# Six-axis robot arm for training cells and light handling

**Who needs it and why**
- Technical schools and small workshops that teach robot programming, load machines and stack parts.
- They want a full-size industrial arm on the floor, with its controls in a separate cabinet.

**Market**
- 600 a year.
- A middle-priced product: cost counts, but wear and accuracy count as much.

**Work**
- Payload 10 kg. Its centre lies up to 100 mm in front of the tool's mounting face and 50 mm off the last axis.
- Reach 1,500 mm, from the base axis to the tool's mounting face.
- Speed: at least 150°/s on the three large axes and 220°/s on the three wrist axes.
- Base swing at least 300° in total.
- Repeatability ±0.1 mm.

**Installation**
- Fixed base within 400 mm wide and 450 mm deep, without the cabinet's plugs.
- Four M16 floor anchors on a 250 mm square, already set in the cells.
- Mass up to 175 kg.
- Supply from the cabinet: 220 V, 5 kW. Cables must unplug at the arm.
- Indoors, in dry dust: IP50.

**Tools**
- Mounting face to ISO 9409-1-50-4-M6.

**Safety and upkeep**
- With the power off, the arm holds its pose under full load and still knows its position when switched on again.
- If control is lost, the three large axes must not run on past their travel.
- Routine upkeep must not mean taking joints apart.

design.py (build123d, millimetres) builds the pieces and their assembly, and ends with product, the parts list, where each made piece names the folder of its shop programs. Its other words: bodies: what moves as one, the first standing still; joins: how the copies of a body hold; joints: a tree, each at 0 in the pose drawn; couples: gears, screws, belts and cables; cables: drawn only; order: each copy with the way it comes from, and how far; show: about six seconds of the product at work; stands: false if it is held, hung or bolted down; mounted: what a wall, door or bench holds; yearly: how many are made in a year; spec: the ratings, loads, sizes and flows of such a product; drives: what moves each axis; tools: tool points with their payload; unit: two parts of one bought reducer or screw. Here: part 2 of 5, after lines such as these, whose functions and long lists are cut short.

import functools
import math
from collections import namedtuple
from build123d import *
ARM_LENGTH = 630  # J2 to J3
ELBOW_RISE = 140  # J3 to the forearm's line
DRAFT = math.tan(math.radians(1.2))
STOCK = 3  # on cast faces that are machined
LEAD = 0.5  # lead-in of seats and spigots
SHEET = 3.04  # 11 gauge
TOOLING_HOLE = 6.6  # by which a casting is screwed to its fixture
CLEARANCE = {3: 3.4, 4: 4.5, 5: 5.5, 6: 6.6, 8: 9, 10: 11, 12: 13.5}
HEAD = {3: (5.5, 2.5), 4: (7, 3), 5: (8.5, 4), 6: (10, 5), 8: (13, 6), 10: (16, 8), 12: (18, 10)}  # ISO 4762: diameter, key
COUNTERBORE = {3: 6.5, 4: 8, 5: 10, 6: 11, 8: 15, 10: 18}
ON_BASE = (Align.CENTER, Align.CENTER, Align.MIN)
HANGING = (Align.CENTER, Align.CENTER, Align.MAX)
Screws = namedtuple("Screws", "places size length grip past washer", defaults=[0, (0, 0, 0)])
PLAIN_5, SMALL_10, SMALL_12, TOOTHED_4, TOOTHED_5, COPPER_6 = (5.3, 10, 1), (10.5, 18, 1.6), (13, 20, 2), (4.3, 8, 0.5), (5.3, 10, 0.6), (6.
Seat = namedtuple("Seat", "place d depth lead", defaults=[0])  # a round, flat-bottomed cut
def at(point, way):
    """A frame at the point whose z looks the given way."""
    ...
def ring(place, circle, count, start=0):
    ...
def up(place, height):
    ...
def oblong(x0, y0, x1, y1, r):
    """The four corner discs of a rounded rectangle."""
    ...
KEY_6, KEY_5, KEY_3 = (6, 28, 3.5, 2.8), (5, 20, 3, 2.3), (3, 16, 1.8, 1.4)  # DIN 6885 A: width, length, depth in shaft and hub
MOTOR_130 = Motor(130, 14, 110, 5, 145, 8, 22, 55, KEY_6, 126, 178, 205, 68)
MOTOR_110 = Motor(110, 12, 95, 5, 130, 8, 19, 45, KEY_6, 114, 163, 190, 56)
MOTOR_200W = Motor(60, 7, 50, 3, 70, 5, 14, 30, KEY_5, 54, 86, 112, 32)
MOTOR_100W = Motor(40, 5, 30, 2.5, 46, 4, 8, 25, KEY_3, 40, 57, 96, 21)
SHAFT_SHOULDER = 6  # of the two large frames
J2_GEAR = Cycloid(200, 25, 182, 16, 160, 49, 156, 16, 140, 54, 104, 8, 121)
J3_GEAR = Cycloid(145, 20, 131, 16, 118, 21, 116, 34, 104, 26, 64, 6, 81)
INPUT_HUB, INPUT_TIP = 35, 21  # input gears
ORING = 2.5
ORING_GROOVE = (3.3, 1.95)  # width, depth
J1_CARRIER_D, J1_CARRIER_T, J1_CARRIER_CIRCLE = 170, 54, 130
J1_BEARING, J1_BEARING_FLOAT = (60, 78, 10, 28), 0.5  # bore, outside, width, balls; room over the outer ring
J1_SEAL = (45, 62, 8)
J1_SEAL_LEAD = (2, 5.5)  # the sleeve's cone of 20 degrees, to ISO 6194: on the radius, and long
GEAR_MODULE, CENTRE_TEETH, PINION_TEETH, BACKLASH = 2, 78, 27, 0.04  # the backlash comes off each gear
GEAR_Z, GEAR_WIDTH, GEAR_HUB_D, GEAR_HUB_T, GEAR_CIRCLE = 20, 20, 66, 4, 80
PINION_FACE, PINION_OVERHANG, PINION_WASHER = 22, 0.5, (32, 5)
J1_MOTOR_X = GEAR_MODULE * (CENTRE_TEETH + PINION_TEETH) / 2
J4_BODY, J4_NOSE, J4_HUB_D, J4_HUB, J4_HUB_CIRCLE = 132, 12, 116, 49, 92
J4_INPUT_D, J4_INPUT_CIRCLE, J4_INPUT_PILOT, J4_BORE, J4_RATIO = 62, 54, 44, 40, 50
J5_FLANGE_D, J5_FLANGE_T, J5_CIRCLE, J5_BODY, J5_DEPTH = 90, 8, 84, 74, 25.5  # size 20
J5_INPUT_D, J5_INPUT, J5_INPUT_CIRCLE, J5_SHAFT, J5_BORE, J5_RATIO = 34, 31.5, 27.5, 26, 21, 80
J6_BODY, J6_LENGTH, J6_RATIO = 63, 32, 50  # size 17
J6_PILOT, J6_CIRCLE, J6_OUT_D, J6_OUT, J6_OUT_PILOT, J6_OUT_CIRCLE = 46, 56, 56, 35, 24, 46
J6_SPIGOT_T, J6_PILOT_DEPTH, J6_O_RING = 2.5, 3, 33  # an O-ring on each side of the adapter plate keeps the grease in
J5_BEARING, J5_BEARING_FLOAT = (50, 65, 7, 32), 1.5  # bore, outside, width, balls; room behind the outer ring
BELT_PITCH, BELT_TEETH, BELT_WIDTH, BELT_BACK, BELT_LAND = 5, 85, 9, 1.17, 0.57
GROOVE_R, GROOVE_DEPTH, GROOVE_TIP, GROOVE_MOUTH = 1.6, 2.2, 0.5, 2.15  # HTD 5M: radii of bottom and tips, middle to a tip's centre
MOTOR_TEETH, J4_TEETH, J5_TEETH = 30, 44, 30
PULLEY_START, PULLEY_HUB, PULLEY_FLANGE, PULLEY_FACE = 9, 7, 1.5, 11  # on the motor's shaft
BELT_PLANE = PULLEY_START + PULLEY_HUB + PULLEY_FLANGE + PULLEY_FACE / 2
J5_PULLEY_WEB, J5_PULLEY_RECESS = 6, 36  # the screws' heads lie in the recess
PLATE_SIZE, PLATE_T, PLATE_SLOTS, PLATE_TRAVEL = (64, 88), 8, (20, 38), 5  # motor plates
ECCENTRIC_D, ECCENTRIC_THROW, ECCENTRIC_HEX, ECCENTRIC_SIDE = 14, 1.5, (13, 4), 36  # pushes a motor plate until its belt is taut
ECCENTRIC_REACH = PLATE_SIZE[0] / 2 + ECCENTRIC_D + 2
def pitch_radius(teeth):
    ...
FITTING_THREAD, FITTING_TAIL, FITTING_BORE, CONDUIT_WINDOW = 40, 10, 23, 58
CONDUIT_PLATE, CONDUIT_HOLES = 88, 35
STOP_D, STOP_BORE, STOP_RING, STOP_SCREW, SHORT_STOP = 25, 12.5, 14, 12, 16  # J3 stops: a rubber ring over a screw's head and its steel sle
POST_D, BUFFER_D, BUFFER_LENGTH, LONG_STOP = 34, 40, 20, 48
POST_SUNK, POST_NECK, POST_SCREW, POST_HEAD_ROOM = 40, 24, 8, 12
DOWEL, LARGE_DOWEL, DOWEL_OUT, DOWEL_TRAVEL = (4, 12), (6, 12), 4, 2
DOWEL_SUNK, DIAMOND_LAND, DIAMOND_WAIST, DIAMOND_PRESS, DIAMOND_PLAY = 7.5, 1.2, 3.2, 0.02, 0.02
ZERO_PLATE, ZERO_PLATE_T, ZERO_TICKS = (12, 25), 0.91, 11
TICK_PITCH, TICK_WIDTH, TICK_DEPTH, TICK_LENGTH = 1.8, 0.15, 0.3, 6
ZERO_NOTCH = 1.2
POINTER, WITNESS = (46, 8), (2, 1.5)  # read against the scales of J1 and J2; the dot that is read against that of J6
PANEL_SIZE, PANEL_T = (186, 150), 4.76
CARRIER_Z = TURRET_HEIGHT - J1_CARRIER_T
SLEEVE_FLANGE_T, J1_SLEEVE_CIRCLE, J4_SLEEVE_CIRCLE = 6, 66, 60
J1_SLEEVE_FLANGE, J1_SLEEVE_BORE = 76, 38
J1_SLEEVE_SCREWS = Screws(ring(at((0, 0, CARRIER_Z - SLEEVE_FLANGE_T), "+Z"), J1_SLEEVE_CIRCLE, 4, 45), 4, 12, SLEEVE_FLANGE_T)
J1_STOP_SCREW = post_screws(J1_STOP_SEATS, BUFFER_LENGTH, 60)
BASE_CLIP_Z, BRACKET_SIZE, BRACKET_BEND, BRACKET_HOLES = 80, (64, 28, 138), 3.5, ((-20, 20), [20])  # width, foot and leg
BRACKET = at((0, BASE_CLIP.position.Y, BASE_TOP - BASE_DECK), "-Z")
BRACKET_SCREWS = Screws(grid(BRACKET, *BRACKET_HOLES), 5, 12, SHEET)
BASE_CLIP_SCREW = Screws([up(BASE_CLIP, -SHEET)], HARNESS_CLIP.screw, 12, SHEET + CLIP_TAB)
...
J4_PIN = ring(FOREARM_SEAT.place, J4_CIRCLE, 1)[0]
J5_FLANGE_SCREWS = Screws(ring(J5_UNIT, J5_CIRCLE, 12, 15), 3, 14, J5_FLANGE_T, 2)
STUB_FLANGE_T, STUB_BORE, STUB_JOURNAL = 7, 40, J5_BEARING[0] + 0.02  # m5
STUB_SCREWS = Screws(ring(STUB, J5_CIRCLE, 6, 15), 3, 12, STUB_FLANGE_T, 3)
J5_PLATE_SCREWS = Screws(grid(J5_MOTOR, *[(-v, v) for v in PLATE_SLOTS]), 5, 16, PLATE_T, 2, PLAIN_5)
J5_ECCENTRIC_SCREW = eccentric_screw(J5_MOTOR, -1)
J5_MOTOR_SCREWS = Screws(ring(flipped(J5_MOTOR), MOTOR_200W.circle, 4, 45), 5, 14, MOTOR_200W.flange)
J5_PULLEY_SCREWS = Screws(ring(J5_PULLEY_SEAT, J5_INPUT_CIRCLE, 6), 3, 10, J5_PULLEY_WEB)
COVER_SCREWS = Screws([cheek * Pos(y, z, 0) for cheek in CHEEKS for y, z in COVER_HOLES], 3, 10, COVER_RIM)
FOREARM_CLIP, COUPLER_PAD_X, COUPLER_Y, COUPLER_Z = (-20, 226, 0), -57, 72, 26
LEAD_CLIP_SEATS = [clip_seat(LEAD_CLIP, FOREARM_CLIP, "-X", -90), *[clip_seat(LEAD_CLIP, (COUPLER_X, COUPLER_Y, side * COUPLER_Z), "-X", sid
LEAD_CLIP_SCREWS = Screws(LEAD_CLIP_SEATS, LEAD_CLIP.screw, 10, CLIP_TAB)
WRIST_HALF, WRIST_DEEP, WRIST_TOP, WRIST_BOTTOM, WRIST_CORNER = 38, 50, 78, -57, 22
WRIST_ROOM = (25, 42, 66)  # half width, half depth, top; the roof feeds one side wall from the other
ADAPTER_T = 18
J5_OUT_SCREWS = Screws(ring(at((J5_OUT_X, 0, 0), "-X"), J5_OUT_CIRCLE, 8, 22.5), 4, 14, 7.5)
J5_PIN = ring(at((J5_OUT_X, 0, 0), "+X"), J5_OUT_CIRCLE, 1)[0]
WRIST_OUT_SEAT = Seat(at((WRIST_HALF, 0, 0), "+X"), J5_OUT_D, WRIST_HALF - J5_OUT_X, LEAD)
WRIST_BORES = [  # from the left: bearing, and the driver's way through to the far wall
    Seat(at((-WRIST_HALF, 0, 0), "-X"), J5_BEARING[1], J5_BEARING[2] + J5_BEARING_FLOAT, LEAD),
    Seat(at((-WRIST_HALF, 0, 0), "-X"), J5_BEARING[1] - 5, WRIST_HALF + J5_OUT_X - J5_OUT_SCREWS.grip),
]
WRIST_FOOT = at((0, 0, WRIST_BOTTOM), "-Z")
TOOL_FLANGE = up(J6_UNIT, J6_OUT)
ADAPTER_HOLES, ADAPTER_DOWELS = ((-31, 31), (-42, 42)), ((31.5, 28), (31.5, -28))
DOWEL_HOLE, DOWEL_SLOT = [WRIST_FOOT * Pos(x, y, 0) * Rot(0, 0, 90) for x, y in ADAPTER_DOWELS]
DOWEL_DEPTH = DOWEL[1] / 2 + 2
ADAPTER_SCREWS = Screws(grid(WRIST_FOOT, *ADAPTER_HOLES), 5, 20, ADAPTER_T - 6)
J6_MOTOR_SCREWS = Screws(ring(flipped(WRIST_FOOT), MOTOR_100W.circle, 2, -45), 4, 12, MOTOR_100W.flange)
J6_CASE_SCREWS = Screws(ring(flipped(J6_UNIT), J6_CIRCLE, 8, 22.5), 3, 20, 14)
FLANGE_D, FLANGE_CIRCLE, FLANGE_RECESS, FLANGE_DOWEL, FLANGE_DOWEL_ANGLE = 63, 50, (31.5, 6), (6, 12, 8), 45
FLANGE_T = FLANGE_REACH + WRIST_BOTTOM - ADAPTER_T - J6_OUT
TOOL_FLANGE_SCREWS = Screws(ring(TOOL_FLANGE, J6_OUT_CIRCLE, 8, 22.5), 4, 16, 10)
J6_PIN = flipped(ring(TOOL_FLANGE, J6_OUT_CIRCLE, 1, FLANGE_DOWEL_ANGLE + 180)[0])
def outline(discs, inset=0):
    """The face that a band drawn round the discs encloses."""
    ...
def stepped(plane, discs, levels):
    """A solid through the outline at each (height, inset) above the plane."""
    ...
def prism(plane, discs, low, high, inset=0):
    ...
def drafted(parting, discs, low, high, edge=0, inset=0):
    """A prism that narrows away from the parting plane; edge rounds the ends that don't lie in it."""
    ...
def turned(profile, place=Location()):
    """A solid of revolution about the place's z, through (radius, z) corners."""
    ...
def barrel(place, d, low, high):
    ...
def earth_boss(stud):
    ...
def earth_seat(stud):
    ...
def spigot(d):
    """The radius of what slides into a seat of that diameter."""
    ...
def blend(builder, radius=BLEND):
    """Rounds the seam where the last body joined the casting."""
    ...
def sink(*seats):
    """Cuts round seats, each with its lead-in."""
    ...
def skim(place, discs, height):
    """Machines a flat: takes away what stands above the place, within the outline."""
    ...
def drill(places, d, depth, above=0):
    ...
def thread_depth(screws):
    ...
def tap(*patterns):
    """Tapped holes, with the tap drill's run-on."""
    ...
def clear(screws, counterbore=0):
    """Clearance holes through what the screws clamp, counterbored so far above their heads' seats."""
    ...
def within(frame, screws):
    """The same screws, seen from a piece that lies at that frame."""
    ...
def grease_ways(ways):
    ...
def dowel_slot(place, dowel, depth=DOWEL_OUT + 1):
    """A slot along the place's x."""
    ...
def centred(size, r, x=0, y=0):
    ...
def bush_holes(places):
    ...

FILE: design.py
@functools.cache
def turret_blank():
    left = UPRIGHT_LEFT + STOCK
    pad_end = J1_MOTOR_X + J1_PAD_HALF
    outlet, half = TURRET_OUTLET.position, CONDUIT_PLATE / 2 + 2
    with BuildPart() as disc:
        Cylinder(DISC_R, 2 * DOME_TOP)
        add(drafted(Plane.YZ, oblong(-200, -STOCK - 2, 200, DISC_T + 1, 8), -150, 150), mode=Mode.INTERSECT)
    with BuildPart() as dome:
        Cylinder(DOME_R, 2 * DOME_TOP, align=ON_BASE)
        add(drafted(Plane.YZ, oblong(-200, 10, 200, DOME_TOP + 1, 8), -150, 150), mode=Mode.INTERSECT)
    with BuildPart() as blank:
        add(disc.part)
        add(dome.part)
        blend(blank)
        add(drafted(Plane.YZ, UPRIGHT, left, 0, 3))
        add(drafted(Plane.YZ, oblong(*TOWER, 8), left, TOWER_RIGHT, 3))
        add(drafted(Plane.YZ, oblong(-PINION_BOX_HALF - 3, -STOCK - 3, PINION_BOX_HALF + 3, J1_MOTOR_Z - 8, 10), 0, J1_MOTOR_X + PINION_BOX_HALF, 5))
        add(drafted(Plane.YZ, oblong(-J1_PAD_HALF - 3, J1_MOTOR_Z - J1_PAD_T - 3, J1_PAD_HALF + 3, J1_MOTOR_Z + STOCK + 3, 7), 0, pad_end, 3))
        add(drafted(Plane.YZ, oblong(DOG[1], DOG[3], DOG[2], 30, 5), DOG[0], 0, 3))
        add(drafted(Plane.YZ, oblong(DOG[1], DOG[3], DOG[2], DOG[3] + CLAMPING_TAB[1], 5), 0, CLAMPING_TAB[0], 3))
        hatch, (wide, high) = HATCH.position, HATCH_SIZE
        add(drafted(Plane.YZ, oblong(TOWER[2] - 10, TOWER[1] + 5, hatch.Y + STOCK + 0.5, hatch.Z + high / 2 + 4, 4), hatch.X - wide / 2 - 3, hatch.X + wide / 2 + 1, 2))
        # stock for the reducer, the stops and the conduit plate
        for discs in ([(J2_Y, J2_Z, UPRIGHT_R - 5)], *[[(y, z, POST_D / 2 + 5)] for y, z in J2_STOPS], oblong(outlet.Y - half, outlet.Z - half, outlet.Y + half, outlet.Z + half, 8)):
            add(drafted(Plane.YZ.offset(left + 1), discs, -2 * STOCK - 1, 0))
    return blank.part


@functools.cache
def turret_rooms(past=0):
    """The gear chamber with the cable tower above it, the grease chamber of J2, and the pocket below it."""
    low = -STOCK - 2 - past
    with BuildPart() as tower:
        add(turned([(0, low), (CHAMBER_R + 12, low), (CHAMBER_R + 12, 6), (CHAMBER_R, 8), (CHAMBER_R, CHAMBER_TOP - 3), (CHAMBER_R - 3, CHAMBER_TOP), (TOWER_HOLE / 2, CHAMBER_TOP), (TOWER_HOLE / 2, TOWER_FLOOR + 5), (0, TOWER_FLOOR + 5)]))
        hollow = prism(Plane.YZ, oblong(TOWER[0] + 10, TOWER_FLOOR, TOWER[2] - TOWER_WALL, TOWER[3] - TOWER_WALL, 5), UPRIGHT_LEFT + STOCK + TOWER_WALL, TOWER_RIGHT - TOWER_WALL + 1)
        add(hollow)
        add(barrel(J1_MOTOR_FACE, PINION_POCKET[0] - 2 * STOCK, STOCK - PINION_POCKET[1], -MOTOR_130.spigot - 1 - STOCK))  # pocket of the pinion
        add(earth_boss(TURRET_EARTH), mode=Mode.SUBTRACT)
        add(barrel(J2_STOP_SEATS[1].place, POST_D + 24, UPRIGHT_LEFT - TOWER_RIGHT, 0), mode=Mode.SUBTRACT)  # boss round the rear stop
        clip = TOWER_CLIP_SCREW.places[0].position
        add(prism(Plane.YZ, oblong(TOWER[0], clip.Z - 10, clip.Y, clip.Z + 10, 2), clip.X - 10, 10), mode=Mode.SUBTRACT)  # boss of the harness clip
        add(barrel(TURRET_OUTLET, CONDUIT_WINDOW, -20, STOCK + past))
    d, floor = J2_CHAMBER
    back, bore = UPRIGHT_LEFT - UPRIGHT_RIGHT - 2 - past, J2_GEAR.spigot / 2 - STOCK
    floor = UPRIGHT_LEFT - floor
    chamber = turned([(0, STOCK + past), (bore, STOCK + past), (bore, STOCK - J2_CASE_SEAT.depth), (d / 2, STOCK - J2_CASE_SEAT.depth), (d / 2, floor + 4), (d / 2 - 4, floor), (INPUT_HUB / 2, floor), (INPUT_HUB / 2, back), (0, back)], J2_UNIT)
    return tower.part, chamber, drafted(Plane.YZ, UPRIGHT_POCKET, UPRIGHT_WEB, 0, 5)


TURRET_SKIMS = {  # flats, each with the outline that the cutter clears and the height of what it takes away
    "underside": (UNDERSIDE, [(0, 0, DISC_R + 4)], 8),
    "pinion housing": (UNDERSIDE, oblong(80, -PINION_BOX_HALF - 8, J1_MOTOR_X + PINION_BOX_HALF + 5, PINION_BOX_HALF + 8, 10), 8),
    "J1 motor": (J1_MOTOR_FACE, oblong(-66, -80, 72, 80, 0), 7),
    "J2 motor": (J2_MOTOR_FACE, oblong(-J1_PAD_HALF - 4, -J1_PAD_HALF - 4, J1_PAD_HALF + 4, J1_PAD_HALF + 4, 10), STOCK),
    "J2 reducer": (J2_UNIT, [(0, 0, UPRIGHT_R)], STOCK + 1),
    "clamping tab": (at((0, 0, 0), "+X"), oblong(DOG[1] - 8, DOG[3] - 10, DOG[2] + 8, DOG[3] + CLAMPING_TAB[1] + 10, 10), CLAMPING_TAB[0] + 1),
    "conduit plate": (TURRET_OUTLET, oblong(-50, -50, 50, 50, 10), STOCK + 1),
    "front stop": (J2_STOP_SEATS[0].place, [(0, 0, POST_D / 2 + 7)], STOCK + 1),
    "rear stop": (J2_STOP_SEATS[1].place, [(0, 0, POST_D / 2 + 7)], STOCK + 1),
    "hand hole's land": (HATCH, centred((HATCH_SIZE[0] + 20, HATCH_SIZE[1] + 8), 10, y=-2), STOCK + 1),
    "hand hole": (up(HATCH, -TOWER_WALL - 5), centred(HATCH_WINDOW, 10), TOWER_WALL + 5),
}


def make_turret():
    with BuildPart() as turret:
        add(turret_blank())
        add(turret_rooms(1), mode=Mode.SUBTRACT)
        for flat in TURRET_SKIMS.values():
            skim(*flat)
        sink(*TURRET_BORES, *J1_MOTOR_BORES, J2_CASE_SEAT, *J2_MOTOR_BORES, *J2_STOP_SEATS)
        tap(J1_CASE_SCREWS, J1_MOTOR_SCREWS, J2_CASE_SCREWS, J2_MOTOR_SCREWS, J2_STOP_SCREWS, TURRET_OUTLET_SCREWS, HATCH_SCREWS, TOWER_CLIP_SCREW)
        earth_seat(TURRET_EARTH)
        bush_holes(TURRET_BUSHES)
        grease_ways(TURRET_GREASE)
    return turret.part


ARM_PARTING = Plane.XZ


def arm_section(z, outer, inner, half):
    """Chamfered toward the outside, with draft from the middle."""
    ridge, c = DRAFT * half, ARM_CHAMFER
    side = [(outer + 3, -half + c + 1, 3), (outer + c + 1, -half + 3, 3), (inner - 4, -half + 4, 4)]
    return (Plane.XY.offset(z) * outline([(outer - ridge, 0, 0), *side, (inner + ridge, 0, 0), *[(x, -y, r) for x, y, r in side[::-1]]])).outer_wire()


def arm_hub(z, face, radius, chamfer, outer):
    """A hub with its chamfer, and draft on both ends."""
    inner, (start, rest) = face + STOCK + 2, chamfer
    with BuildPart() as hub:
        add(turned([(0, inner), (radius, inner), (radius, start), (rest + (rest - radius) * 2 / (start - outer), outer - 2), (0, outer - 2)], at((0, 0, z), "+X")))
        add(drafted(ARM_PARTING, oblong(outer - 1, z - 200, inner - 0.1, z + 200, 10), -120, 120), mode=Mode.INTERSECT)
    return hub.part


@functools.cache
def arm_blank():
    hubs = [arm_hub(0, HUB_FACE, HUB_R, HUB_CHAMFER, HUB_OUTER), arm_hub(ARM_LENGTH, HEAD_FACE, HEAD_R, HEAD_CHAMFER, HEAD_OUTER)]
    tie = TIE_MOUNT.position.Z
    with BuildPart() as lug:
        add(drafted(ARM_PARTING, oblong(HUB_FACE - 20, LUG[1], LUG_FACE, LUG[2] + 10, 4), -LUG[0], LUG[0], 2))
        add(barrel(HUB_INSIDE, 2 * LUG[2], -30, 30), mode=Mode.INTERSECT)
    with BuildPart() as blank:
        add(Solid.make_loft([arm_section(*row) for row in ARM_ROWS], ruled=True))
        add(hubs)
        add(lug.part)
        add(drafted(ARM_PARTING, oblong(ARM_LAND - STOCK, tie - TIE_BOSS / 2, ARM_LAND + 20, tie + TIE_BOSS / 2, 2), -TIE_BOSS / 2, TIE_BOSS / 2, 1.5))
    return blank.part


@functools.cache
def arm_rooms(past=0):
    """The hollow of the arm with its windows, and the screw pockets of hub and head."""
    with BuildPart() as hollow:
        add(Solid.make_loft([(Plane.XY.offset(z) * outline(oblong(outer, -half, inner, half, 8))).outer_wire() for z, outer, inner, half in ARM_ROOM], ruled=True))
        add(barrel(HUB_INSIDE, 2 * HUB_R - 30, -150, 0), mode=Mode.SUBTRACT)
        add([prism(Plane.YZ, window, ARM_LAND - STOCK - 2 - past, ARM_LAND + 20) for window in ARM_WINDOWS])
    pockets = []
    for pocket, pilot in zip(ARM_POCKETS, ARM_PILOTS):
        r, hole, floor = pocket.d / 2 - STOCK, HUB_CORE_HOLE / 2, STOCK - pocket.depth
        far = pocket.place.position.X - pilot.place.position.X - STOCK - 2 - past
        pockets.append(turned([(0, CAP_RISE + past), (r, CAP_RISE + past), (r, floor), (hole, floor), (hole, far), (0, far)], pocket.place))
    return hollow.part, *pockets


ARM_SKIMS = {
    "hub": (HUB_INSIDE, [(0, 0, LUG_BORE / 2)], LUG_FACE - HUB_FACE + 1),
    "head": (HEAD_INSIDE, oblong(-82, -140, 82, 82, 10), STOCK + 3),
    "cover": (ARM_COVER, oblong(-85, -182, 85, 165, 10), STOCK + 3),
}


def make_lower_arm():
    with BuildPart() as arm:
        add(arm_blank())
        add(arm_rooms(1), mode=Mode.SUBTRACT)
        for flat in ARM_SKIMS.values():
            skim(*flat)
        sink(*ARM_PILOTS, *CAP_SEATS, *ARM_POCKETS)
        clear(J2_OUT_SCREWS)
        clear(J3_OUT_SCREWS)
        tap(HUB_CAP_SCREWS, HEAD_CAP_SCREWS, J3_STOP_SCREWS, ARM_COVER_SCREWS, SADDLE_SCREWS, TIE_MOUNT_SCREW)
        dowel_slot(J2_PIN, LARGE_DOWEL)
        dowel_slot(J3_PIN, LARGE_DOWEL)
    return arm.part


ELBOW_PARTING = Plane.XZ  # heights count forward


def elbow_outline():
    """Drum and belt box as one outline, blended above and below."""
    (right, low, high), corner, hollow = BELT_BOX, BELT_BOX_CORNER, BELT_BOX_BLEND
    below, above = [(math.sqrt((DRUM_R + hollow) ** 2 - z * z) + 0.3, z, -hollow) for z in (low - hollow, high + hollow)]
    return [(0, 0, DRUM_R), below, (right - corner, low + corner, corner), (right - corner, high - corner, corner), above]


ELBOW_FROM_BEHIND = [(x, -z, r) for x, z, r in elbow_outline()[::-1]]


@functools.cache
def elbow_blank():
    back, j3 = -DRUM_BACK - STOCK, -ELBOW_RISE
    outlet, half = ELBOW_OUTLET.position, CONDUIT_PLATE / 2 + 2
    with BuildPart() as boss:
        add(barrel(J3_UNIT, 2 * J3_BOSS_R, -100, 20))
        add(drafted(ELBOW_PARTING, oblong(J3_CASE_X - STOCK - 1.5, j3 - 150, J3_BOSS_RIGHT, j3 + 150, 10), -120, 120), mode=Mode.INTERSECT)
    with BuildPart() as blank:
        add(drafted(ELBOW_PARTING, elbow_outline(), back, -BELT_BOX_FRONT))
        add(drafted(ELBOW_PARTING, [(0, 0, DRUM_R - 0.2)], -BELT_BOX_FRONT - 5, -DRUM_FRONT, 2))
        add(drafted(ELBOW_PARTING, oblong(-PAD_HALF - 2, DRUM_R - 30, PAD_HALF + 2, PAD_TOP + STOCK + 2, 4), -PADS[1][1], -PADS[0][0]))
        add(drafted(ELBOW_PARTING, oblong(outlet.X - STOCK - 1, outlet.Z - half - 1, -50, outlet.Z + half + 1, 5), -outlet.Y - half, half - outlet.Y))
        blend(blank)
        add(boss.part)
        blend(blank)
        add(drafted(ELBOW_PARTING, oblong(-10, j3 - J3_PAD_HALF - 1, J3_MOTOR_X + STOCK + 1, BELT_BOX[1] + 8, 4), -J3_PAD_HALF, J3_PAD_HALF, 3))
        blend(blank, 4)
        add(drafted(ELBOW_PARTING, oblong(*SHELF, 6), -DRUM_BACK + 2, SHELF_FRONT, 3))
        add(drafted(ELBOW_PARTING, oblong(DRUM_STEP[0], DRUM_R - 30, -PAD_HALF + 8, DRUM_STEP[1], 4), -DRUM_STEP[2], DRUM_STEP[2], 3))
    return blank.part

@functools.cache
def elbow_rooms(past=0):
    """The room of the J4 drive, and the grease chamber of J3."""
    back, wall = DRUM_BACK + STOCK + past, J4_SEAT_Y + J4_WALL + 2
    seat = J4_MOTOR.position.Y - PLATE_T + 2
    with BuildPart() as room:
        add(prism(ELBOW_PARTING, elbow_outline(), -back, -wall, DRUM_WALL + 1.5))
        with Locations((0, 0, DRUM_FLOOR)):  # floor over the J3 reducer
            Box(2 * DRUM_R - 70, 600, 60, align=HANGING, mode=Mode.SUBTRACT)
        for side, reach in ((1, LEDGE_HALF), (-1, ECCENTRIC_REACH)):  # ledges for the motor plate and its eccentric
            z = sorted(side * v - J4_MOTOR_DROP for v in (LEDGE_INNER, 90))
            add(prism(ELBOW_PARTING, oblong(J4_MOTOR_X - reach, z[0], J4_MOTOR_X + LEDGE_HALF, z[1], 3), -seat, 100), mode=Mode.SUBTRACT)
        add([prism(ELBOW_PARTING, [(x, z, 7)], -DRUM_BACK - STOCK, COVER_BOSS_LENGTH - DRUM_BACK) for x, z in ELBOW_COVER_HOLES], mode=Mode.SUBTRACT)
        add([barrel(place, BOX_BOSS_D, -BOX_BOSS_DEPTH, 0) for place in BOX_HOLES.places], mode=Mode.SUBTRACT)
        add(earth_boss(ELBOW_EARTH), mode=Mode.SUBTRACT)
        front, floor, r = -DRUM_FRONT + past, STOCK - J4_SEAT_Y, DRUM_RECESS / 2
        pad = [(J4_WALL_HOLE / 2, floor + STOCK), (J4_BODY / 2 - 1, floor + STOCK), (J4_BODY / 2 + 1, floor)]  # stock under the reducer's housing
        add(turned([(0, 0), (J4_WALL_HOLE / 2, 0), *pad, (r - 2, floor), (r, floor + 2), (r, front), (0, front)], at((0, 0, 0), "-Y")))
        add(barrel(ELBOW_OUTLET, CONDUIT_WINDOW, -40, STOCK + 1 + past))
    (wide, step), (narrow, end) = [(d / 2, J3_CASE_X - x) for d, x in J3_CHAMBER]
    bore, mouth, far = J3_GEAR.spigot / 2 - STOCK, J3_CASE_X - SHELF[0] + past, J3_CASE_X - J3_MOTOR_X - STOCK - 1 - past
    chamber = turned([(0, mouth), (bore, mouth), (bore, 4 - J3_GEAR.back), (wide, -J3_GEAR.back), (wide, step + 4), (wide - 4, step), (narrow, step), (narrow, end + 4), (narrow - 4, end), (INPUT_HUB / 2, end), (INPUT_HUB / 2, far), (0, far)], J3_UNIT)
    return room.part, chamber


ELBOW_SKIMS = {
    "J3 reducer": (J3_UNIT, [(0, 0, SHELF_BORE / 2)], J3_CASE_X - SHELF[0] + 1),
    "J3 motor": (J3_MOTOR_FACE, oblong(-66, -66, 66, MOTOR_110.frame / 2 + 1, 5), STOCK + 2),
    "J4 reducer": (J4_HUB_SEAT.place, [(0, 0, J4_FLOOR_D / 2)], STOCK + 1),
    "conduit plate": (ELBOW_OUTLET, oblong(-52, -52, 52, 52, 10), STOCK + 2),
    "pads": (at((0, 0, PAD_TOP), "+Z"), oblong(-40, -125, 40, 90, 10), STOCK + 3),
    "gap between the pads": (at((0, 0, PAD_GAP), "+Z"), oblong(-45, PADS[0][1], 45, PADS[1][0], 10), 6),
    "motor plate": (J4_PLATE_SEAT, oblong(-ECCENTRIC_REACH - 2, -LEDGE_OUTER, LEDGE_HALF + 2, LEDGE_OUTER, 6.5), STOCK),
    "cover": (ELBOW_COVER, [(x, y, r + 1) for x, y, r in ELBOW_FROM_BEHIND], STOCK + 1),
}


def make_elbow_housing():
    with BuildPart() as elbow:
        add(elbow_blank())
        add(elbow_rooms(1), mode=Mode.SUBTRACT)
        for flat in ELBOW_SKIMS.values():
            skim(*flat)
        sink(J3_CASE_SEAT, *J3_MOTOR_BORES, J4_HUB_SEAT, J4_HUB_SPOT)
        drill(ELBOW_TOOLING_HOLES, TOOLING_HOLE, J4_WALL + 8)
        clear(J4_HUB_SCREWS)
        tap(J3_CASE_SCREWS, J3_MOTOR_SCREWS, J4_PLATE_SCREWS, J4_ECCENTRIC_SCREW, ELBOW_OUTLET_SCREWS, ELBOW_COVER_SCREWS, PAD_HOLES, BOX_HOLES)
        earth_seat(ELBOW_EARTH)
        bush_holes([ELBOW_BUSH])
        grease_ways(ELBOW_GREASE)
    return elbow.part


def fork_body(inset):
    """Round at the nose, rising to the back, then tapering into the tube."""
    tip = TAPER_HALF - 12
    with BuildPart() as body:
        add(prism(Plane.YZ, [(0, 0, NOSE_R), (FORK_BACK, 40 - FORK_HIGH, 40), (TAPER_END, -tip, 12), (TAPER_END, tip, 12), (FORK_BACK, FORK_HIGH - 40, 40)], -100, 100, inset))
        wide = FORK_HALF + STOCK
        plan = [(20 - wide, -80, 20), (wide - 20, -80, 20), (wide - 30, FORK_BACK, 30), (tip, TAPER_END - 2, 12), (-tip, TAPER_END - 2, 12), (30 - wide, FORK_BACK, 30)]
        add(drafted(Plane.XY, plan, -70, 70, inset=inset), mode=Mode.INTERSECT)
    return body.part


def forearm_ribs(inset):
    """Four ribs from the flange to the tube; the core hollows them."""
    foot, end = FOREARM_BACK - FOREARM_FLANGE_T + (6 if not inset else -2), RIB_END + 4 * inset
    tall, low, half = FOREARM_FLANGE_R - 2 - inset, TUBE_R - 3 - inset, RIB_HALF - inset
    with BuildPart() as upright:
        add(prism(Plane.YZ, [(end, -low, 0), (foot, -tall, 0), (foot, tall, 0), (end, low, 0)], -30, 30))
        add(drafted(Plane.XY, oblong(-half - 1.5, end - 20, half + 1.5, foot + 20, 4), -90, 90), mode=Mode.INTERSECT)
    level = drafted(Plane.XY, [(4 - low, end + 4, 4), (low - 4, end + 4, 4), (tall - 4, foot - 4, 4), (4 - tall, foot - 4, 4)], -half, half, 3)
    return upright.part, level


@functools.cache
def forearm_blank():
    axis, body, ribs = at((0, 0, 0), "+Y"), fork_body(0), forearm_ribs(0)
    with BuildPart() as flange:
        add(barrel(axis, 2 * FOREARM_FLANGE_R, FOREARM_BACK - 50, FOREARM_BACK + 20))
        add(drafted(Plane.XY, oblong(-120, FOREARM_BACK - FOREARM_FLANGE_T - 1, 120, FOREARM_BACK + STOCK + 1, 8), -90, 90), mode=Mode.INTERSECT)
    with BuildPart() as blank:
        add(body)
        add(barrel(axis, 2 * TUBE_R, FORK_BACK, FOREARM_BACK))
        blend(blank, 6)
        add(flange.part)
        for pair in ribs:
            add(pair)
            blend(blank, 2)
        add(stepped(Plane.XY, oblong(-FORK_GAP, -100, FORK_GAP, FORK_THROAT, 6), [(-70, -70 * DRAFT), (0, 0), (70, -70 * DRAFT)]), mode=Mode.SUBTRACT)
    return blank.part


@functools.cache
def forearm_room(past=0):
    """Both cheeks, the motor bay between them and the tube."""
    axis, face = at((0, 0, 0), "+Y"), FORK_HALF + STOCK + past
    hollow, ribs = fork_body(TUBE_WALL + 1), forearm_ribs(TUBE_WALL + 1)
    with BuildPart() as cheeks:
        add(prism(Plane.YZ, COVER_OUTLINE, -face, face, COVER_LAND + 1))
        with Locations((0, FORK_THROAT + 7, 0)):
            Box(2 * CHEEK_FLOOR, 300, 300, align=(Align.CENTER, Align.MAX, Align.CENTER), mode=Mode.SUBTRACT)
        with Locations((J5_MOTOR_X + 2, FORK_THROAT + 7, 0)):  # the wall that carries the motor plate
            Box(12, PLATE_SIZE[0] + 4, 300, align=(Align.MAX, Align.MIN, Align.CENTER), mode=Mode.SUBTRACT)
        add(prism(Plane.YZ, oblong(J5_MOTOR_Y - ECCENTRIC_REACH, -FORK_HIGH, J5_MOTOR_Y, ECCENTRIC_D / 2 + 2 - ECCENTRIC_SIDE, 4), CHEEK_FLOOR, J5_MOTOR_X + 2), mode=Mode.SUBTRACT)  # seat of the eccentric
        add(prism(Plane.YZ, centred((16, 2 * COUPLER_Z + 8), 4, COUPLER_Y), COUPLER_PAD_X, -CHEEK_FLOOR), mode=Mode.SUBTRACT)  # pad of the couplers
        add(prism(Plane.YZ, MOTOR_WINDOW, 0, face))
    with BuildPart() as room:
        add(hollow)
        with Locations((0, FORK_BACK - 45, 0)):
            Box(300, 400, 300, align=(Align.CENTER, Align.MAX, Align.CENTER), mode=Mode.SUBTRACT)
        Box(2 * (FORK_HALF - 12), 2000, 300, mode=Mode.INTERSECT)
        add(cheeks.part)
        add(barrel(axis, 2 * (TUBE_R - TUBE_WALL), FORK_BACK, FOREARM_BACK + STOCK + 1 + past))
        add(barrel(axis, J4_BODY - 2 * STOCK, FOREARM_BACK - FOREARM_SEAT.depth + STOCK, FOREARM_BACK + STOCK + 1 + past))
        add(ribs)
        clip = LEAD_CLIP_SEATS[0].position
        add(prism(Plane.YZ, oblong(clip.Y - 8, -6, clip.Y + 8, FORK_HIGH + 10, 4), clip.X, clip.X + 14), mode=Mode.SUBTRACT)  # lug of the lead clip
    return room.part


FOREARM_SKIMS = {
    "flange": (FOREARM_SEAT.place, [(0, 0, FOREARM_FLANGE_R + 4)], STOCK + 2),
    "right cheek": (CHEEKS[0], oblong(-66, -72, FORK_BACK + 35, 72, 10), STOCK + 1),
    "left cheek": (CHEEKS[1], oblong(-66, -72, FORK_BACK + 35, 72, 10), STOCK + 1),
    "motor plate": (J5_MOTOR, oblong(-ECCENTRIC_REACH - 1, -PLATE_SIZE[1] / 2 - 3, PLATE_SIZE[0] / 2 + 8, PLATE_SIZE[1] / 2 + 3, 5), FORK_HALF - J5_MOTOR_X),
}


def make_forearm():
    with BuildPart() as forearm:
        add(forearm_blank())
        add(forearm_room(1), mode=Mode.SUBTRACT)
        for flat in FOREARM_SKIMS.values():
            skim(*flat)
        sink(FOREARM_SEAT, *CHEEK_BORES[0], *CHEEK_BORES[1])
        tap(J4_FLANGE_SCREWS, J5_FLANGE_SCREWS, STUB_SCREWS, J5_PLATE_SCREWS, J5_ECCENTRIC_SCREW, COVER_SCREWS, LEAD_CLIP_SCREWS)
        dowel_slot(J4_PIN, DOWEL)
    return forearm.part


@functools.cache
def wrist_blank():
    low, r = WRIST_BOTTOM - STOCK - 1, WRIST_CORNER
    side = [(4.5 - WRIST_DEEP, low + 4.5, 4.5), (WRIST_DEEP - 4.5, low + 4.5, 4.5), (WRIST_DEEP - r, WRIST_TOP - r, r), (r - WRIST_DEEP, WRIST_TOP - r, r)]
    with BuildPart() as blank:
        add(drafted(Plane.YZ, side, -WRIST_HALF, WRIST_HALF, 2.5))
        add(stepped(Plane.YZ, side, [(WRIST_HALF, 3.5), (WRIST_HALF + STOCK, 4)]))  # stock on the side that turns past the J5 reducer's housing
    return blank.part


@functools.cache
def wrist_room(past=0):
    wide, deep, top = WRIST_ROOM
    low, r = WRIST_BOTTOM - STOCK - 1 - past, WRIST_CORNER - 8
    with BuildPart() as room:
        add(prism(Plane.YZ, [(-deep, low, 0), (deep, low, 0), (deep - r, top - r, r), (r - deep, top - r, r)], -wide, wide))
        fillet([e for e in room.edges() if abs(abs(e.center().X) - wide) < 0.1 and e.center().Z > low + 1], 4)
        add(barrel(WRIST_BORES[1].place, WRIST_BORES[1].d - 2 * STOCK, -20, past))
    return room.part


WRIST_SKIM = (WRIST_OUT_SEAT.place, oblong(-WRIST_DEEP, WRIST_BOTTOM, WRIST_DEEP, WRIST_TOP, 0), STOCK + 1)


def make_wrist_body():
    with BuildPart() as wrist:
        add(wrist_blank())
        add(wrist_room(1), mode=Mode.SUBTRACT)
        split(bisect_by=Plane(WRIST_FOOT), keep=Keep.BOTTOM)
        skim(*WRIST_SKIM)
        sink(WRIST_OUT_SEAT, *WRIST_BORES)
        clear(J5_OUT_SCREWS)
        tap(ADAPTER_SCREWS)
        drill([DOWEL_HOLE], DOWEL[0], DOWEL_DEPTH)
        dowel_slot(DOWEL_SLOT, DOWEL, DOWEL_DEPTH)
        drill([J5_PIN], DOWEL[0], J5_OUT_SCREWS.grip + 1)
    return wrist.part


COVER_STOCK = 2


def wrist_cover_blank():
    return stepped(Plane.XY, COVER_OUTLINE, [(-COVER_STOCK, 0), (COVER_RIM, 0.2), (COVER_DEPTH, COVER_BEVEL)])


def wrist_cover_room():
    slope, roof = COVER_BEVEL / (COVER_DEPTH - COVER_RIM), COVER_DEPTH - COVER_WALL
    knee = COVER_RIM + (COVER_LAND - 6) / slope
    return stepped(Plane.XY, COVER_OUTLINE, [(-COVER_STOCK, COVER_LAND - 0.3), (knee, COVER_LAND), (roof, COVER_LAND + slope * (roof - knee))])


WRIST_COVER_SCREWS = within(CHEEKS[0], COVER_SCREWS._replace(places=COVER_SCREWS.places[: len(COVER_HOLES)]))


def make_wrist_cover():
    with BuildPart() as cover:
        add(wrist_cover_blank())
        add(wrist_cover_room(), mode=Mode.SUBTRACT)
        split(bisect_by=Plane.XY)
        clear(WRIST_COVER_SCREWS, COVER_DEPTH)
    return cover.part


ELBOW_COVER_OWN_SCREWS = within(ELBOW_COVER, ELBOW_COVER_SCREWS)
ELBOW_COVER_RIM = DRUM_BACK * DRAFT


def elbow_cover_blank():
    """Its outline is the housing's, seen from behind"""
    return stepped(Plane.XY, ELBOW_FROM_BEHIND, [(-COVER_STOCK, ELBOW_COVER_RIM), (ELBOW_COVER_DEPTH - 8, ELBOW_COVER_RIM + 0.6), (ELBOW_COVER_DEPTH, ELBOW_COVER_RIM + 8)])


def elbow_cover_room():
    inset, roof = ELBOW_COVER_RIM + 5, ELBOW_COVER_DEPTH - COVER_WALL
    with BuildPart() as room:
        add(stepped(Plane.XY, ELBOW_FROM_BEHIND, [(-COVER_STOCK, inset), (roof - 5, inset + 0.6), (roof, inset + 6)]))
        add([turned([(0, -COVER_STOCK), (6.5, -COVER_STOCK), (7.2, roof), (0, roof)], place) for place in ELBOW_COVER_OWN_SCREWS.places], mode=Mode.SUBTRACT)
    return room.part


def make_elbow_cover():
    with BuildPart() as cover:
        add(elbow_cover_blank())
        add(elbow_cover_room(), mode=Mode.SUBTRACT)
        split(bisect_by=Plane.XY)
        clear(ELBOW_COVER_OWN_SCREWS, ELBOW_COVER_DEPTH)
    return cover.part


# ================================================================ turned and milled pieces
def lathed(profile):
    """Revolves (radius, z) corners about z."""
    with BuildSketch(Plane.XZ) as section:
        Polygon(*profile, align=None)
    revolve(section.sketch, axis=Axis.Z)


def broken(profile, *corners, size=LEAD):
    """The profile with those corners chamfered."""
    out = []
    for k, p in enumerate(profile):
        near = (profile[k - 1], profile[(k + 1) % len(profile)])
        out += [tuple(a + (b - a) * size / math.dist(p, q) for a, b in zip(p, q)) for q in near] if k in corners else [p]
    return out


def gear_gaps(teeth):
    """The gaps between involute teeth of 20 degrees; a tooth stands on +x."""
    pitch, angle = GEAR_MODULE * teeth / 2, math.radians(20)
    base, root, tip = pitch * math.cos(angle), pitch - 1.25 * GEAR_MODULE, pitch + GEAR_MODULE + 0.3
    involute = lambda a: math.tan(a) - a
    half = lambda r: (math.pi * GEAR_MODULE / 2 + BACKLASH) / (2 * pitch) - involute(angle) + involute(math.acos(min(base / r, 1)))
    flank = [(r * math.cos(half(r)), r * math.sin(half(r))) for r in (root + (tip - root) * k / 5 for k in range(6))]
    with BuildSketch() as gap:
        with BuildLine():
            Spline(*flank)
            Line(flank[0], (flank[0][0], 0))
            Line(flank[-1], (flank[-1][0], 0))
            mirror(about=Plane.XZ)
        make_face()
    return Sketch([Rot(0, 0, 360 * (k + 0.5) / teeth) * gap.sketch.face() for k in range(teeth)])


def keyway(shaft, key, low, high):
    with Locations((0, 0, low)):
        Box(shaft / 2 + key[3], key[0], high - low, align=(Align.MIN, Align.CENTER, Align.MIN), mode=Mode.SUBTRACT)


PINION_END = MOTOR_130.reach + PINION_OVERHANG
PINION_TIP = GEAR_MODULE * (PINION_TEETH + 2) / 2
PINION = broken([(MOTOR_130.shaft / 2, SHAFT_SHOULDER), (INPUT_HUB / 2, SHAFT_SHOULDER), (INPUT_HUB / 2, PINION_END - PINION_FACE), (PINION_TIP, PINION_END - PINION_FACE), (PINION_TIP, PINION_END), (MOTOR_130.shaft / 2, PINION_END)], 0, 1, 4, 5)


def make_pinion():
    with BuildPart() as pinion:
        lathed(PINION)
        extrude(Pos(0, 0, PINION_END - PINION_FACE) * gear_gaps(PINION_TEETH), PINION_FACE, dir=(0, 0, 1), mode=Mode.SUBTRACT)
        keyway(MOTOR_130.shaft, KEY_6, 0, PINION_END)
    return pinion.part


END_WASHER = broken([(CLEARANCE[6] / 2, 0), (PINION_WASHER[0] / 2, 0), (PINION_WASHER[0] / 2, PINION_WASHER[1]), (CLEARANCE[6] / 2, PINION_WASHER[1])], 1, 2)


def make_pinion_washer():
    with BuildPart() as washer:
        lathed(END_WASHER)
    return washer.part


STOP_NECK, STOP_FOOT = HEAD[STOP_SCREW][0], SHORT_STOP - STOP_RING  # the neck is as thick as the screw's head
STOP_SLEEVE = broken([(STOP_BORE / 2, 0), (STOP_D / 2, 0), (STOP_D / 2, STOP_FOOT), (STOP_NECK / 2, STOP_FOOT), (STOP_NECK / 2, J3_STOP_SCREWS.grip), (STOP_BORE / 2, J3_STOP_SCREWS.grip)], 1, 4, size=0.3)


def make_short_stop_sleeve():
    with BuildPart() as sleeve:
        lathed(STOP_SLEEVE)
    return sleeve.part


def post_profile(screws):
    """From the floor of its seat: the body, the neck for the buffer, and room for the screw's head."""
    bore, head, top = CLEARANCE[POST_SCREW] / 2, COUNTERBORE[POST_SCREW] / 2, screws.grip + POST_HEAD_ROOM
    r, neck, shoulder = spigot(POST_D), POST_NECK / 2, top - BUFFER_LENGTH
    return broken([(bore, 0), (r, 0), (r, shoulder), (neck, shoulder), (neck, top), (head, top), (head, screws.grip), (bore, screws.grip)], 1, 2, 3, 4)


def make_long_stop_sleeve():
    with BuildPart() as sleeve:
        lathed(post_profile(J2_STOP_SCREWS))
    return sleeve.part


def make_base_stop_sleeve():
    with BuildPart() as sleeve:
        lathed(post_profile(J1_STOP_SCREW))
    return sleeve.part


CENTRE_TIP = GEAR_MODULE * (CENTRE_TEETH + 2) / 2
CENTRE_GEAR = broken([(J1_BEARING[0] / 2, 0), (CENTRE_TIP, 0), (CENTRE_TIP, GEAR_WIDTH), (GEAR_HUB_D / 2, GEAR_WIDTH), (GEAR_HUB_D / 2, GEAR_WIDTH + GEAR_HUB_T), (J1_BEARING[0] / 2, GEAR_WIDTH + GEAR_HUB_T)], 0, 2, 5)
CENTRE_GEAR_PLACE = up(J1_UNIT, GEAR_Z)


def make_centre_gear():
    with BuildPart() as gear:
        lathed(CENTRE_GEAR)
        extrude(gear_gaps(CENTRE_TEETH), GEAR_WIDTH, dir=(0, 0, 1), mode=Mode.SUBTRACT)
        clear(within(CENTRE_GEAR_PLACE, GEAR_SCREWS), GEAR_WIDTH)
    return gear.part


def sleeve_profile(flange, d, bore, length, lead=(1, 1)):
    tip = [(d / 2, length - lead[1]), (d / 2 - lead[0], length)]
    return broken([(bore / 2, 0), (flange / 2, 0), (flange / 2, SLEEVE_FLANGE_T), (d / 2, SLEEVE_FLANGE_T), *tip, (bore / 2, length)], 0, 1, 6, size=1)


J1_SLEEVE_PLACE = at((0, 0, CARRIER_Z - SLEEVE_FLANGE_T), "+Z")
J1_SLEEVE = sleeve_profile(J1_SLEEVE_FLANGE - 0.3, J1_SEAL[0], J1_SLEEVE_BORE, J1_CARRIER_T + SLEEVE_FLANGE_T + J1_SEAL_TOP + 4, J1_SEAL_LEAD)
J4_SLEEVE_PLACE = up(J4_UNIT, -J4_NOSE - SLEEVE_FLANGE_T)
J4_SLEEVE = sleeve_profile(J4_SLEEVE_FLANGE, J4_SLEEVE_D, J4_SLEEVE_BORE, J4_SLEEVE_LENGTH)


def make_j1_sleeve():
    with BuildPart() as sleeve:
        lathed(J1_SLEEVE)
        clear(within(J1_SLEEVE_PLACE, J1_SLEEVE_SCREWS))
    return sleeve.part


def make_j4_sleeve():
    with BuildPart() as sleeve:
        lathed(J4_SLEEVE)
        clear(within(J4_SLEEVE_PLACE, J4_SLEEVE_SCREWS))
    return sleeve.part


def pulley_radius(teeth):
    return pitch_radius(teeth) - BELT_LAND


def belt_groove(teeth):
    """An HTD 5M groove on +x: a tip, the round bottom, the other tip, and three corners in the air."""
    rim = pulley_radius(teeth)
    tip = math.sqrt((rim - GROOVE_TIP) ** 2 - GROOVE_MOUTH**2)
    air = (tip + 1.1 * GROOVE_TIP, GROOVE_MOUTH + GROOVE_TIP / 2)
    return [(tip, GROOVE_MOUTH, -GROOVE_TIP), (rim - GROOVE_DEPTH + GROOVE_R, 0, GROOVE_R), (tip, -GROOVE_MOUTH, -GROOVE_TIP), (air[0], -air[1], 0), (rim + 1, 0, 0), (*air, 0)]


def belt_grooves(teeth, low, width):
    groove = prism(Plane.XY, belt_groove(teeth), low, low + width)
    add([Rot(0, 0, 360 * k / teeth) * groove for k in range(teeth)], mode=Mode.SUBTRACT)


J4_PULLEY = broken([(J4_INPUT_PILOT / 2, 0), (pulley_radius(J4_TEETH), 0), (pulley_radius(J4_TEETH), PULLEY_FACE), (J4_INPUT_PILOT / 2, PULLEY_FACE)], 0, 3)
J5_PULLEY_LOW = J5_MOTOR_X + BELT_PLANE - PULLEY_FACE / 2 - J5_PULLEY_SEAT.position.X
J5_PULLEY_HIGH = J5_PULLEY_LOW + PULLEY_FACE
J5_PULLEY = broken([(J5_BORE / 2, 0), (J5_INPUT_D / 2, 0), (J5_INPUT_D / 2, J5_PULLEY_LOW), (pulley_radius(J5_TEETH), J5_PULLEY_LOW), (pulley_radius(J5_TEETH), J5_PULLEY_HIGH),
                    (J5_PULLEY_RECESS / 2, J5_PULLEY_HIGH), (J5_PULLEY_RECESS / 2, J5_PULLEY_WEB), (J5_BORE / 2, J5_PULLEY_WEB)], 2)


def make_j4_pulley():
    with BuildPart() as pulley:
        lathed(J4_PULLEY)
        belt_grooves(J4_TEETH, 0, PULLEY_FACE)
        clear(within(J4_PULLEY_SEAT, J4_PULLEY_SCREWS))
    return pulley.part


def make_j5_pulley():
    with BuildPart() as pulley:
        lathed(J5_PULLEY)
        belt_grooves(J5_TEETH, J5_PULLEY_LOW, PULLEY_FACE)
        clear(within(J5_PULLEY_SEAT, J5_PULLEY_SCREWS))
    return pulley.part


STUB_SHOULDER = WRIST_HALF - CHEEK_SEAT
STUB_END = STUB_SHOULDER - J5_BEARING[2]
STUB_AXLE = broken([(STUB_BORE / 2, STUB_END), (STUB_JOURNAL / 2, STUB_END), (STUB_JOURNAL / 2, STUB_SHOULDER), (J5_BEARING[0] / 2 + 2, STUB_SHOULDER), (J5_BEARING[0] / 2 + 2, -5), (spigot(J5_BODY), -5), (spigot(J5_BODY), 0), (J5_FLANGE_D / 2, 0), (J5_FLANGE_D / 2, STUB_FLANGE_T), (STUB_BORE / 2, STUB_FLANGE_T)], 0, 1, 5, 8, 9)


def make_stub_axle():
    with BuildPart() as axle:
        lathed(STUB_AXLE)
        clear(within(STUB, STUB_SCREWS))
    return axle.part

FLANGE_BLANK = broken([(0, -2), (spigot(J6_OUT_PILOT), -2), (spigot(J6_OUT_PILOT), 0), (FLANGE_D / 2, 0), (FLANGE_D / 2, FLANGE_T), (FLANGE_RECESS[0] / 2, FLANGE_T), (FLANGE_RECESS[0] / 2, FLANGE_T - FLANGE_RECESS[1]), (0, FLANGE_T - FLANGE_RECESS[1])], 1, 3, 4, 5)
TOOL_FACE = at((0, 0, FLANGE_T), "+Z")
TOOL_THREADS = Screws(ring(TOOL_FACE, FLANGE_CIRCLE, 4), 6, FLANGE_T, 0)
TOOL_DOWEL = ring(TOOL_FACE, FLANGE_CIRCLE, 1, FLANGE_DOWEL_ANGLE)
FLANGE_PIN, FLANGE_WITNESS = TOOL_FLANGE.inverse() * J6_PIN, at((0, -FLANGE_D / 2, 3), "-Y")


def make_tool_flange():
    with BuildPart() as flange:  # ISO 9409-1-50-4-M6
        lathed(FLANGE_BLANK)
        clear(within(TOOL_FLANGE, TOOL_FLANGE_SCREWS), FLANGE_T)
        tap(TOOL_THREADS)
        drill(TOOL_DOWEL, FLANGE_DOWEL[0], FLANGE_DOWEL[2])
        drill([FLANGE_PIN], DOWEL[0], DOWEL_SUNK)
        drill([FLANGE_WITNESS], *WITNESS)  # zero mark of J6
    return flange.part


ADAPTER_OUTLINE = oblong(-WRIST_HALF, -WRIST_DEEP + 0.5, WRIST_HALF, WRIST_DEEP - 0.5, 2)
ADAPTER_TOP = at((0, 0, 0), "-Z")
ADAPTER_SEATS = [Seat(ADAPTER_TOP, MOTOR_100W.pilot, ADAPTER_T, LEAD), Seat(at((0, 0, ADAPTER_T), "+Z"), J6_PILOT, J6_PILOT_DEPTH, LEAD)]
ADAPTER_O_RINGS = [ADAPTER_TOP, at((0, 0, ADAPTER_T - J6_SPIGOT_T), "+Z")]  # the faces that press on them: the motor's flange, the reducer's spigot
ADAPTER_PINS = [ADAPTER_TOP * Pos(x, -y, 0) for x, y in ADAPTER_DOWELS]


def make_adapter_plate():
    with BuildPart() as plate:
        extrude(outline(ADAPTER_OUTLINE), ADAPTER_T, dir=(0, 0, 1))
        sink(*ADAPTER_SEATS)
        with BuildSketch(*map(Plane, ADAPTER_O_RINGS)):
            Circle(J6_O_RING / 2 + ORING_GROOVE[0])
            Circle(J6_O_RING / 2, mode=Mode.SUBTRACT)
        extrude(amount=-ORING_GROOVE[1], mode=Mode.SUBTRACT)
        clear(within(WRIST_FOOT, ADAPTER_SCREWS), ADAPTER_T)
        clear(within(WRIST_FOOT, J6_CASE_SCREWS), ADAPTER_T)
        tap(within(WRIST_FOOT, J6_MOTOR_SCREWS))
        drill(ADAPTER_PINS, DOWEL[0], DOWEL[1] / 2)
    return plate.part


PLATE_OUTLINE = oblong(-PLATE_SIZE[0] / 2, -PLATE_SIZE[1] / 2, PLATE_SIZE[0] / 2, PLATE_SIZE[1] / 2, 4)
PLATE_PILOT = Seat(at((0, 0, 0), "-Z"), MOTOR_200W.pilot, PLATE_T, LEAD)


def make_motor_plate():
    with BuildPart() as plate:
        extrude(outline(PLATE_OUTLINE), PLATE_T, dir=(0, 0, 1))
        sink(PLATE_PILOT)
        with BuildSketch():
            with GridLocations(2 * PLATE_SLOTS[0], 2 * PLATE_SLOTS[1], 2, 2):
                SlotCenterToCenter(PLATE_TRAVEL, CLEARANCE[5])
        extrude(amount=PLATE_T, mode=Mode.SUBTRACT)
        tap(within(J5_MOTOR, J5_MOTOR_SCREWS))
    return plate.part


# ================================================================ sheet pieces: an outline, and the cut-outs as outlines
def holes(frame, screws, d=None):
    return [[(p.position.X, p.position.Y, (d or CLEARANCE[screws.size]) / 2)] for p in within(frame, screws).places]


ARM_COVER_FLAT = (centred(ARM_COVER_SIZE, 10), holes(ARM_COVER, ARM_COVER_SCREWS) + holes(ARM_COVER, SADDLE_SCREWS))
HUB_CAP_FLAT = ([(0, 0, HUB_CAP[0] / 2)], holes(HUB_OUTSIDE, HUB_CAP_SCREWS))
HEAD_CAP_FLAT = ([(0, 0, HEAD_CAP[0] / 2)], holes(HEAD_OUTSIDE, HEAD_CAP_SCREWS))
CONDUIT_FLAT = (centred((CONDUIT_PLATE, CONDUIT_PLATE), 6), holes(ELBOW_OUTLET, ELBOW_OUTLET_SCREWS) + [[(0, 0, FITTING_THREAD / 2 + 0.25)]])
HATCH_FLAT = (centred(HATCH_SIZE, 6), holes(HATCH, HATCH_SCREWS))
GROMMET_AT = (PANEL.inverse() * GROMMET).position
PANEL_FLAT = (centred(PANEL_SIZE, 6), holes(PANEL, PANEL_SCREWS) + [centred(h.cut, 2, h.x) for h in HOUSINGS] + [[(GROMMET_AT.X, GROMMET_AT.Y, GROMMET_HOLE / 2)]])
BOARD_FLAT = (centred(BOARD_SIZE, 2), holes(BOARD, BOARD_SCREWS, 3.2))
PANEL_THREADS = [p.position for p in within(PANEL, CONNECTOR_SCREWS).places]


def cut_sheet(flat, thickness=SHEET):
    edge, cut_outs = flat
    extrude(outline(edge), thickness, dir=(0, 0, 1))
    extrude([outline(cut_out) for cut_out in cut_outs], thickness, dir=(0, 0, 1), mode=Mode.SUBTRACT)


def make_arm_cover():
    with BuildPart() as cover:
        cut_sheet(ARM_COVER_FLAT)
    return cover.part


def make_shoulder_cap():
    with BuildPart() as cap:
        cut_sheet(HUB_CAP_FLAT)
    return cap.part


def make_head_cap():
    with BuildPart() as cap:
        cut_sheet(HEAD_CAP_FLAT)
    return cap.part


def make_conduit_plate():
    with BuildPart() as plate:
        cut_sheet(CONDUIT_FLAT)
    return plate.part


def make_tower_cover():
    with BuildPart() as cover:
        cut_sheet(HATCH_FLAT)
    return cover.part


def bent_strip(plane, corners, t, inside, width):
    """A strip of that thickness and inside radius along the corners of its middle line."""
    with BuildSketch(plane) as section:
        with BuildLine():
            FilletPolyline(*corners, radius=inside + t / 2)
        trace(line_width=t)
    extrude(section.sketch, width / 2, both=True)


def make_harness_bracket():
    (width, foot, leg), middle = BRACKET_SIZE, SHEET / 2
    with BuildPart() as bracket:
        bent_strip(Plane.YZ, [(foot, middle), (middle, middle), (middle, leg)], SHEET, BRACKET_BEND, width)
        clear(within(BRACKET, BRACKET_SCREWS))
        clear(within(BRACKET, BASE_CLIP_SCREW))
    return bracket.part


CORNER_GAP = 0.2  # between the walls of a folded box


def make_battery_cover():
    """A folded box, roof down; its inside radius is its thickness."""
    (wide, long, high), t = BATTERY_COVER_SIZE, BATTERY_COVER_T
    with BuildPart() as cover:
        for plane, across, along in ((Plane.XZ, wide, long), (Plane.YZ, long, wide)):
            wall = (across - t) / 2
            bent_strip(plane, [(-wall, high), (-wall, t / 2), (wall, t / 2), (wall, high)], t, t, along - 4 * t)
            with BuildSketch(plane):
                with Locations((-wall, high / 2 + t), (wall, high / 2 + t)):
                    Rectangle(t, high - 2 * t)
            extrude(amount=along / 2 - t - CORNER_GAP, both=True)
        clear(within(BATTERY_COVER, BATTERY_COVER_SCREWS))
    return cover.part


def make_connector_plate():
    with BuildPart() as plate:
        cut_sheet(PANEL_FLAT, PANEL_T)
        clear(within(PANEL, STANDOFF_SCREWS))
        with Locations(*[(p.X, p.Y, PANEL_T) for p in PANEL_THREADS]):
            Hole(CONNECTOR_SCREWS.size / 2)
    return plate.part


TICKS = [(TICK_PITCH * k, TICK_LENGTH * (1.5 if k == 0 else 1.3 if abs(k) == ZERO_TICKS // 2 else 1)) for k in range(-(ZERO_TICKS // 2), ZERO_TICKS // 2 + 1)]


def zero_plate(radius=None):
    """A scale of ticks along its +x edge, and a notch at its zero; flat, or rolled to lie on that radius."""
    width, length = ZERO_PLATE
    with BuildPart() as plate:
        if radius:
            middle = radius + ZERO_PLATE_T / 2
            with BuildSketch(Plane.XZ):
                with Locations((0, middle)):
                    Rectangle(width, ZERO_PLATE_T)
            revolve(axis=Axis.X, revolution_arc=math.degrees(length / middle))
            places = [Rot(math.degrees((length / 2 - y) / middle), 0, 0) * Pos(0, 0, radius + ZERO_PLATE_T) for y, _ in TICKS]
        else:
            Box(width, length, ZERO_PLATE_T, align=ON_BASE)
            places = [Pos(0, y, ZERO_PLATE_T) for y, _ in TICKS]
        for place, (_, tick) in zip(places, TICKS):
            with Locations(place * Pos(width / 2 - 0.5 - tick / 2, 0, 0)):
                Box(tick, TICK_WIDTH, 2 * TICK_DEPTH, mode=Mode.SUBTRACT)
        with Locations(places[ZERO_TICKS // 2] * Pos(-width / 2, 0, 0) * Rot(0, 0, 45)):
            Box(math.sqrt(2) * ZERO_NOTCH, math.sqrt(2) * ZERO_NOTCH, 4 * ZERO_PLATE_T, mode=Mode.SUBTRACT)
    return plate.part


def make_flat_zero_plate():
    return zero_plate()


def make_fork_zero_plate():
    return zero_plate(NOSE_R)


def make_hub_zero_plate():
    return zero_plate(HUB_R)


HEAD_ZERO_R, DRUM_ZERO_R = J3_GEAR.d / 2, 88


def make_head_zero_plate():
    return zero_plate(HEAD_ZERO_R)


def make_drum_zero_plate():
    return zero_plate(DRUM_ZERO_R)


def make_flange_zero_plate():
    return zero_plate(J6_BODY / 2)


def rolled_on(x, angle, radius, seat=None, slope=0):
    """Where a rolled zero plate lies, with its middle at that angle forward from upright; seat: the radius under it, if that isn't its own."""
    half, seat = ZERO_PLATE[1] / 2, seat or radius
    lift = max(half**2 / 2 * (1 / radius - 1 / seat), 0)
    return Pos(x, 0, 0) * Rot(angle, 0, 0) * Pos(0, 0, seat + lift) * Rot(0, math.degrees(math.atan(slope)), 0) * Pos(0, 0, -radius) * Rot(-math.degrees(half / (radius + ZERO_PLATE_T / 2)), 0, 0)


POINTER_FLAT = ([(0, 0, 0), *[(x, side * POINTER[1] / 2, 0) for x, side in ((-POINTER[1], 1), (-POINTER[0], 1), (-POINTER[0], -1), (-POINTER[1], -1))]], [])


def make_zero_pointer():
    with BuildPart() as pointer:
        extrude(outline(POINTER_FLAT[0]), ZERO_PLATE_T, dir=(0, 0, 1))
    return pointer.part


def make_battery_board():
    with BuildPart() as board:
        cut_sheet(BOARD_FLAT, BOARD_T)
        with Locations(*[(HOLDER_X + side * HOLDER_PEGS[0], side * HOLDER_PEGS[1], BOARD_T) for side in (1, -1)]):
            Hole(PEG_HOLE / 2)
    return board.part


# ================================================================ bought pieces
@functools.cache
def cap_screw(size, length):
    """ISO 4762"""
    (head, key), r = HEAD[size], size / 2
    with BuildPart() as screw:
        lathed([(0, -length), (0.8 * r, -length), (r, 0.2 * r - length), (r, 0), (head / 2, 0), (head / 2, 0.9 * size), (head / 2 - 0.1 * size, size), (0, size)])
        with BuildSketch(Plane.XY.offset(size)):
            RegularPolygon(key / 2, 6, major_radius=False)
        extrude(amount=-0.55 * size, mode=Mode.SUBTRACT)
    return screw.part


def screwed(frame, screws):
    return [frame * up(place, screws.grip + screws.washer[2]) * cap_screw(screws.size, screws.length) for place in screws.places]


@functools.cache
def washer(size):
    bore, d, t = size
    with BuildPart() as piece:
        with BuildSketch():
            Circle(d / 2)
            Circle(bore / 2, mode=Mode.SUBTRACT)
            if size in (TOOTHED_4, TOOTHED_5):  # DIN 6797 A
                with PolarLocations(d / 2, 8):
                    Rectangle(d / 4, d / 8, mode=Mode.SUBTRACT)
        extrude(amount=t)
    return piece.part


def washers(frame, screws):
    return [frame * up(place, screws.grip) * washer(screws.washer) for place in screws.places]


def threaded(screws):
    """The tapped holes of a bought piece."""
    drill(screws.places, screws.size, thread_depth(screws))


def hoop(inner, outer, low, high, edge=0.3):
    with BuildPart() as piece:
        lathed(broken([(inner / 2, low), (outer / 2, low), (outer / 2, high), (inner / 2, high)], *((0, 1, 2, 3) if edge else ()), size=edge))
    return piece.part


def o_ring(bore):
    with BuildPart() as seal:
        Torus((bore + ORING) / 2, ORING / 2)
    return seal.part
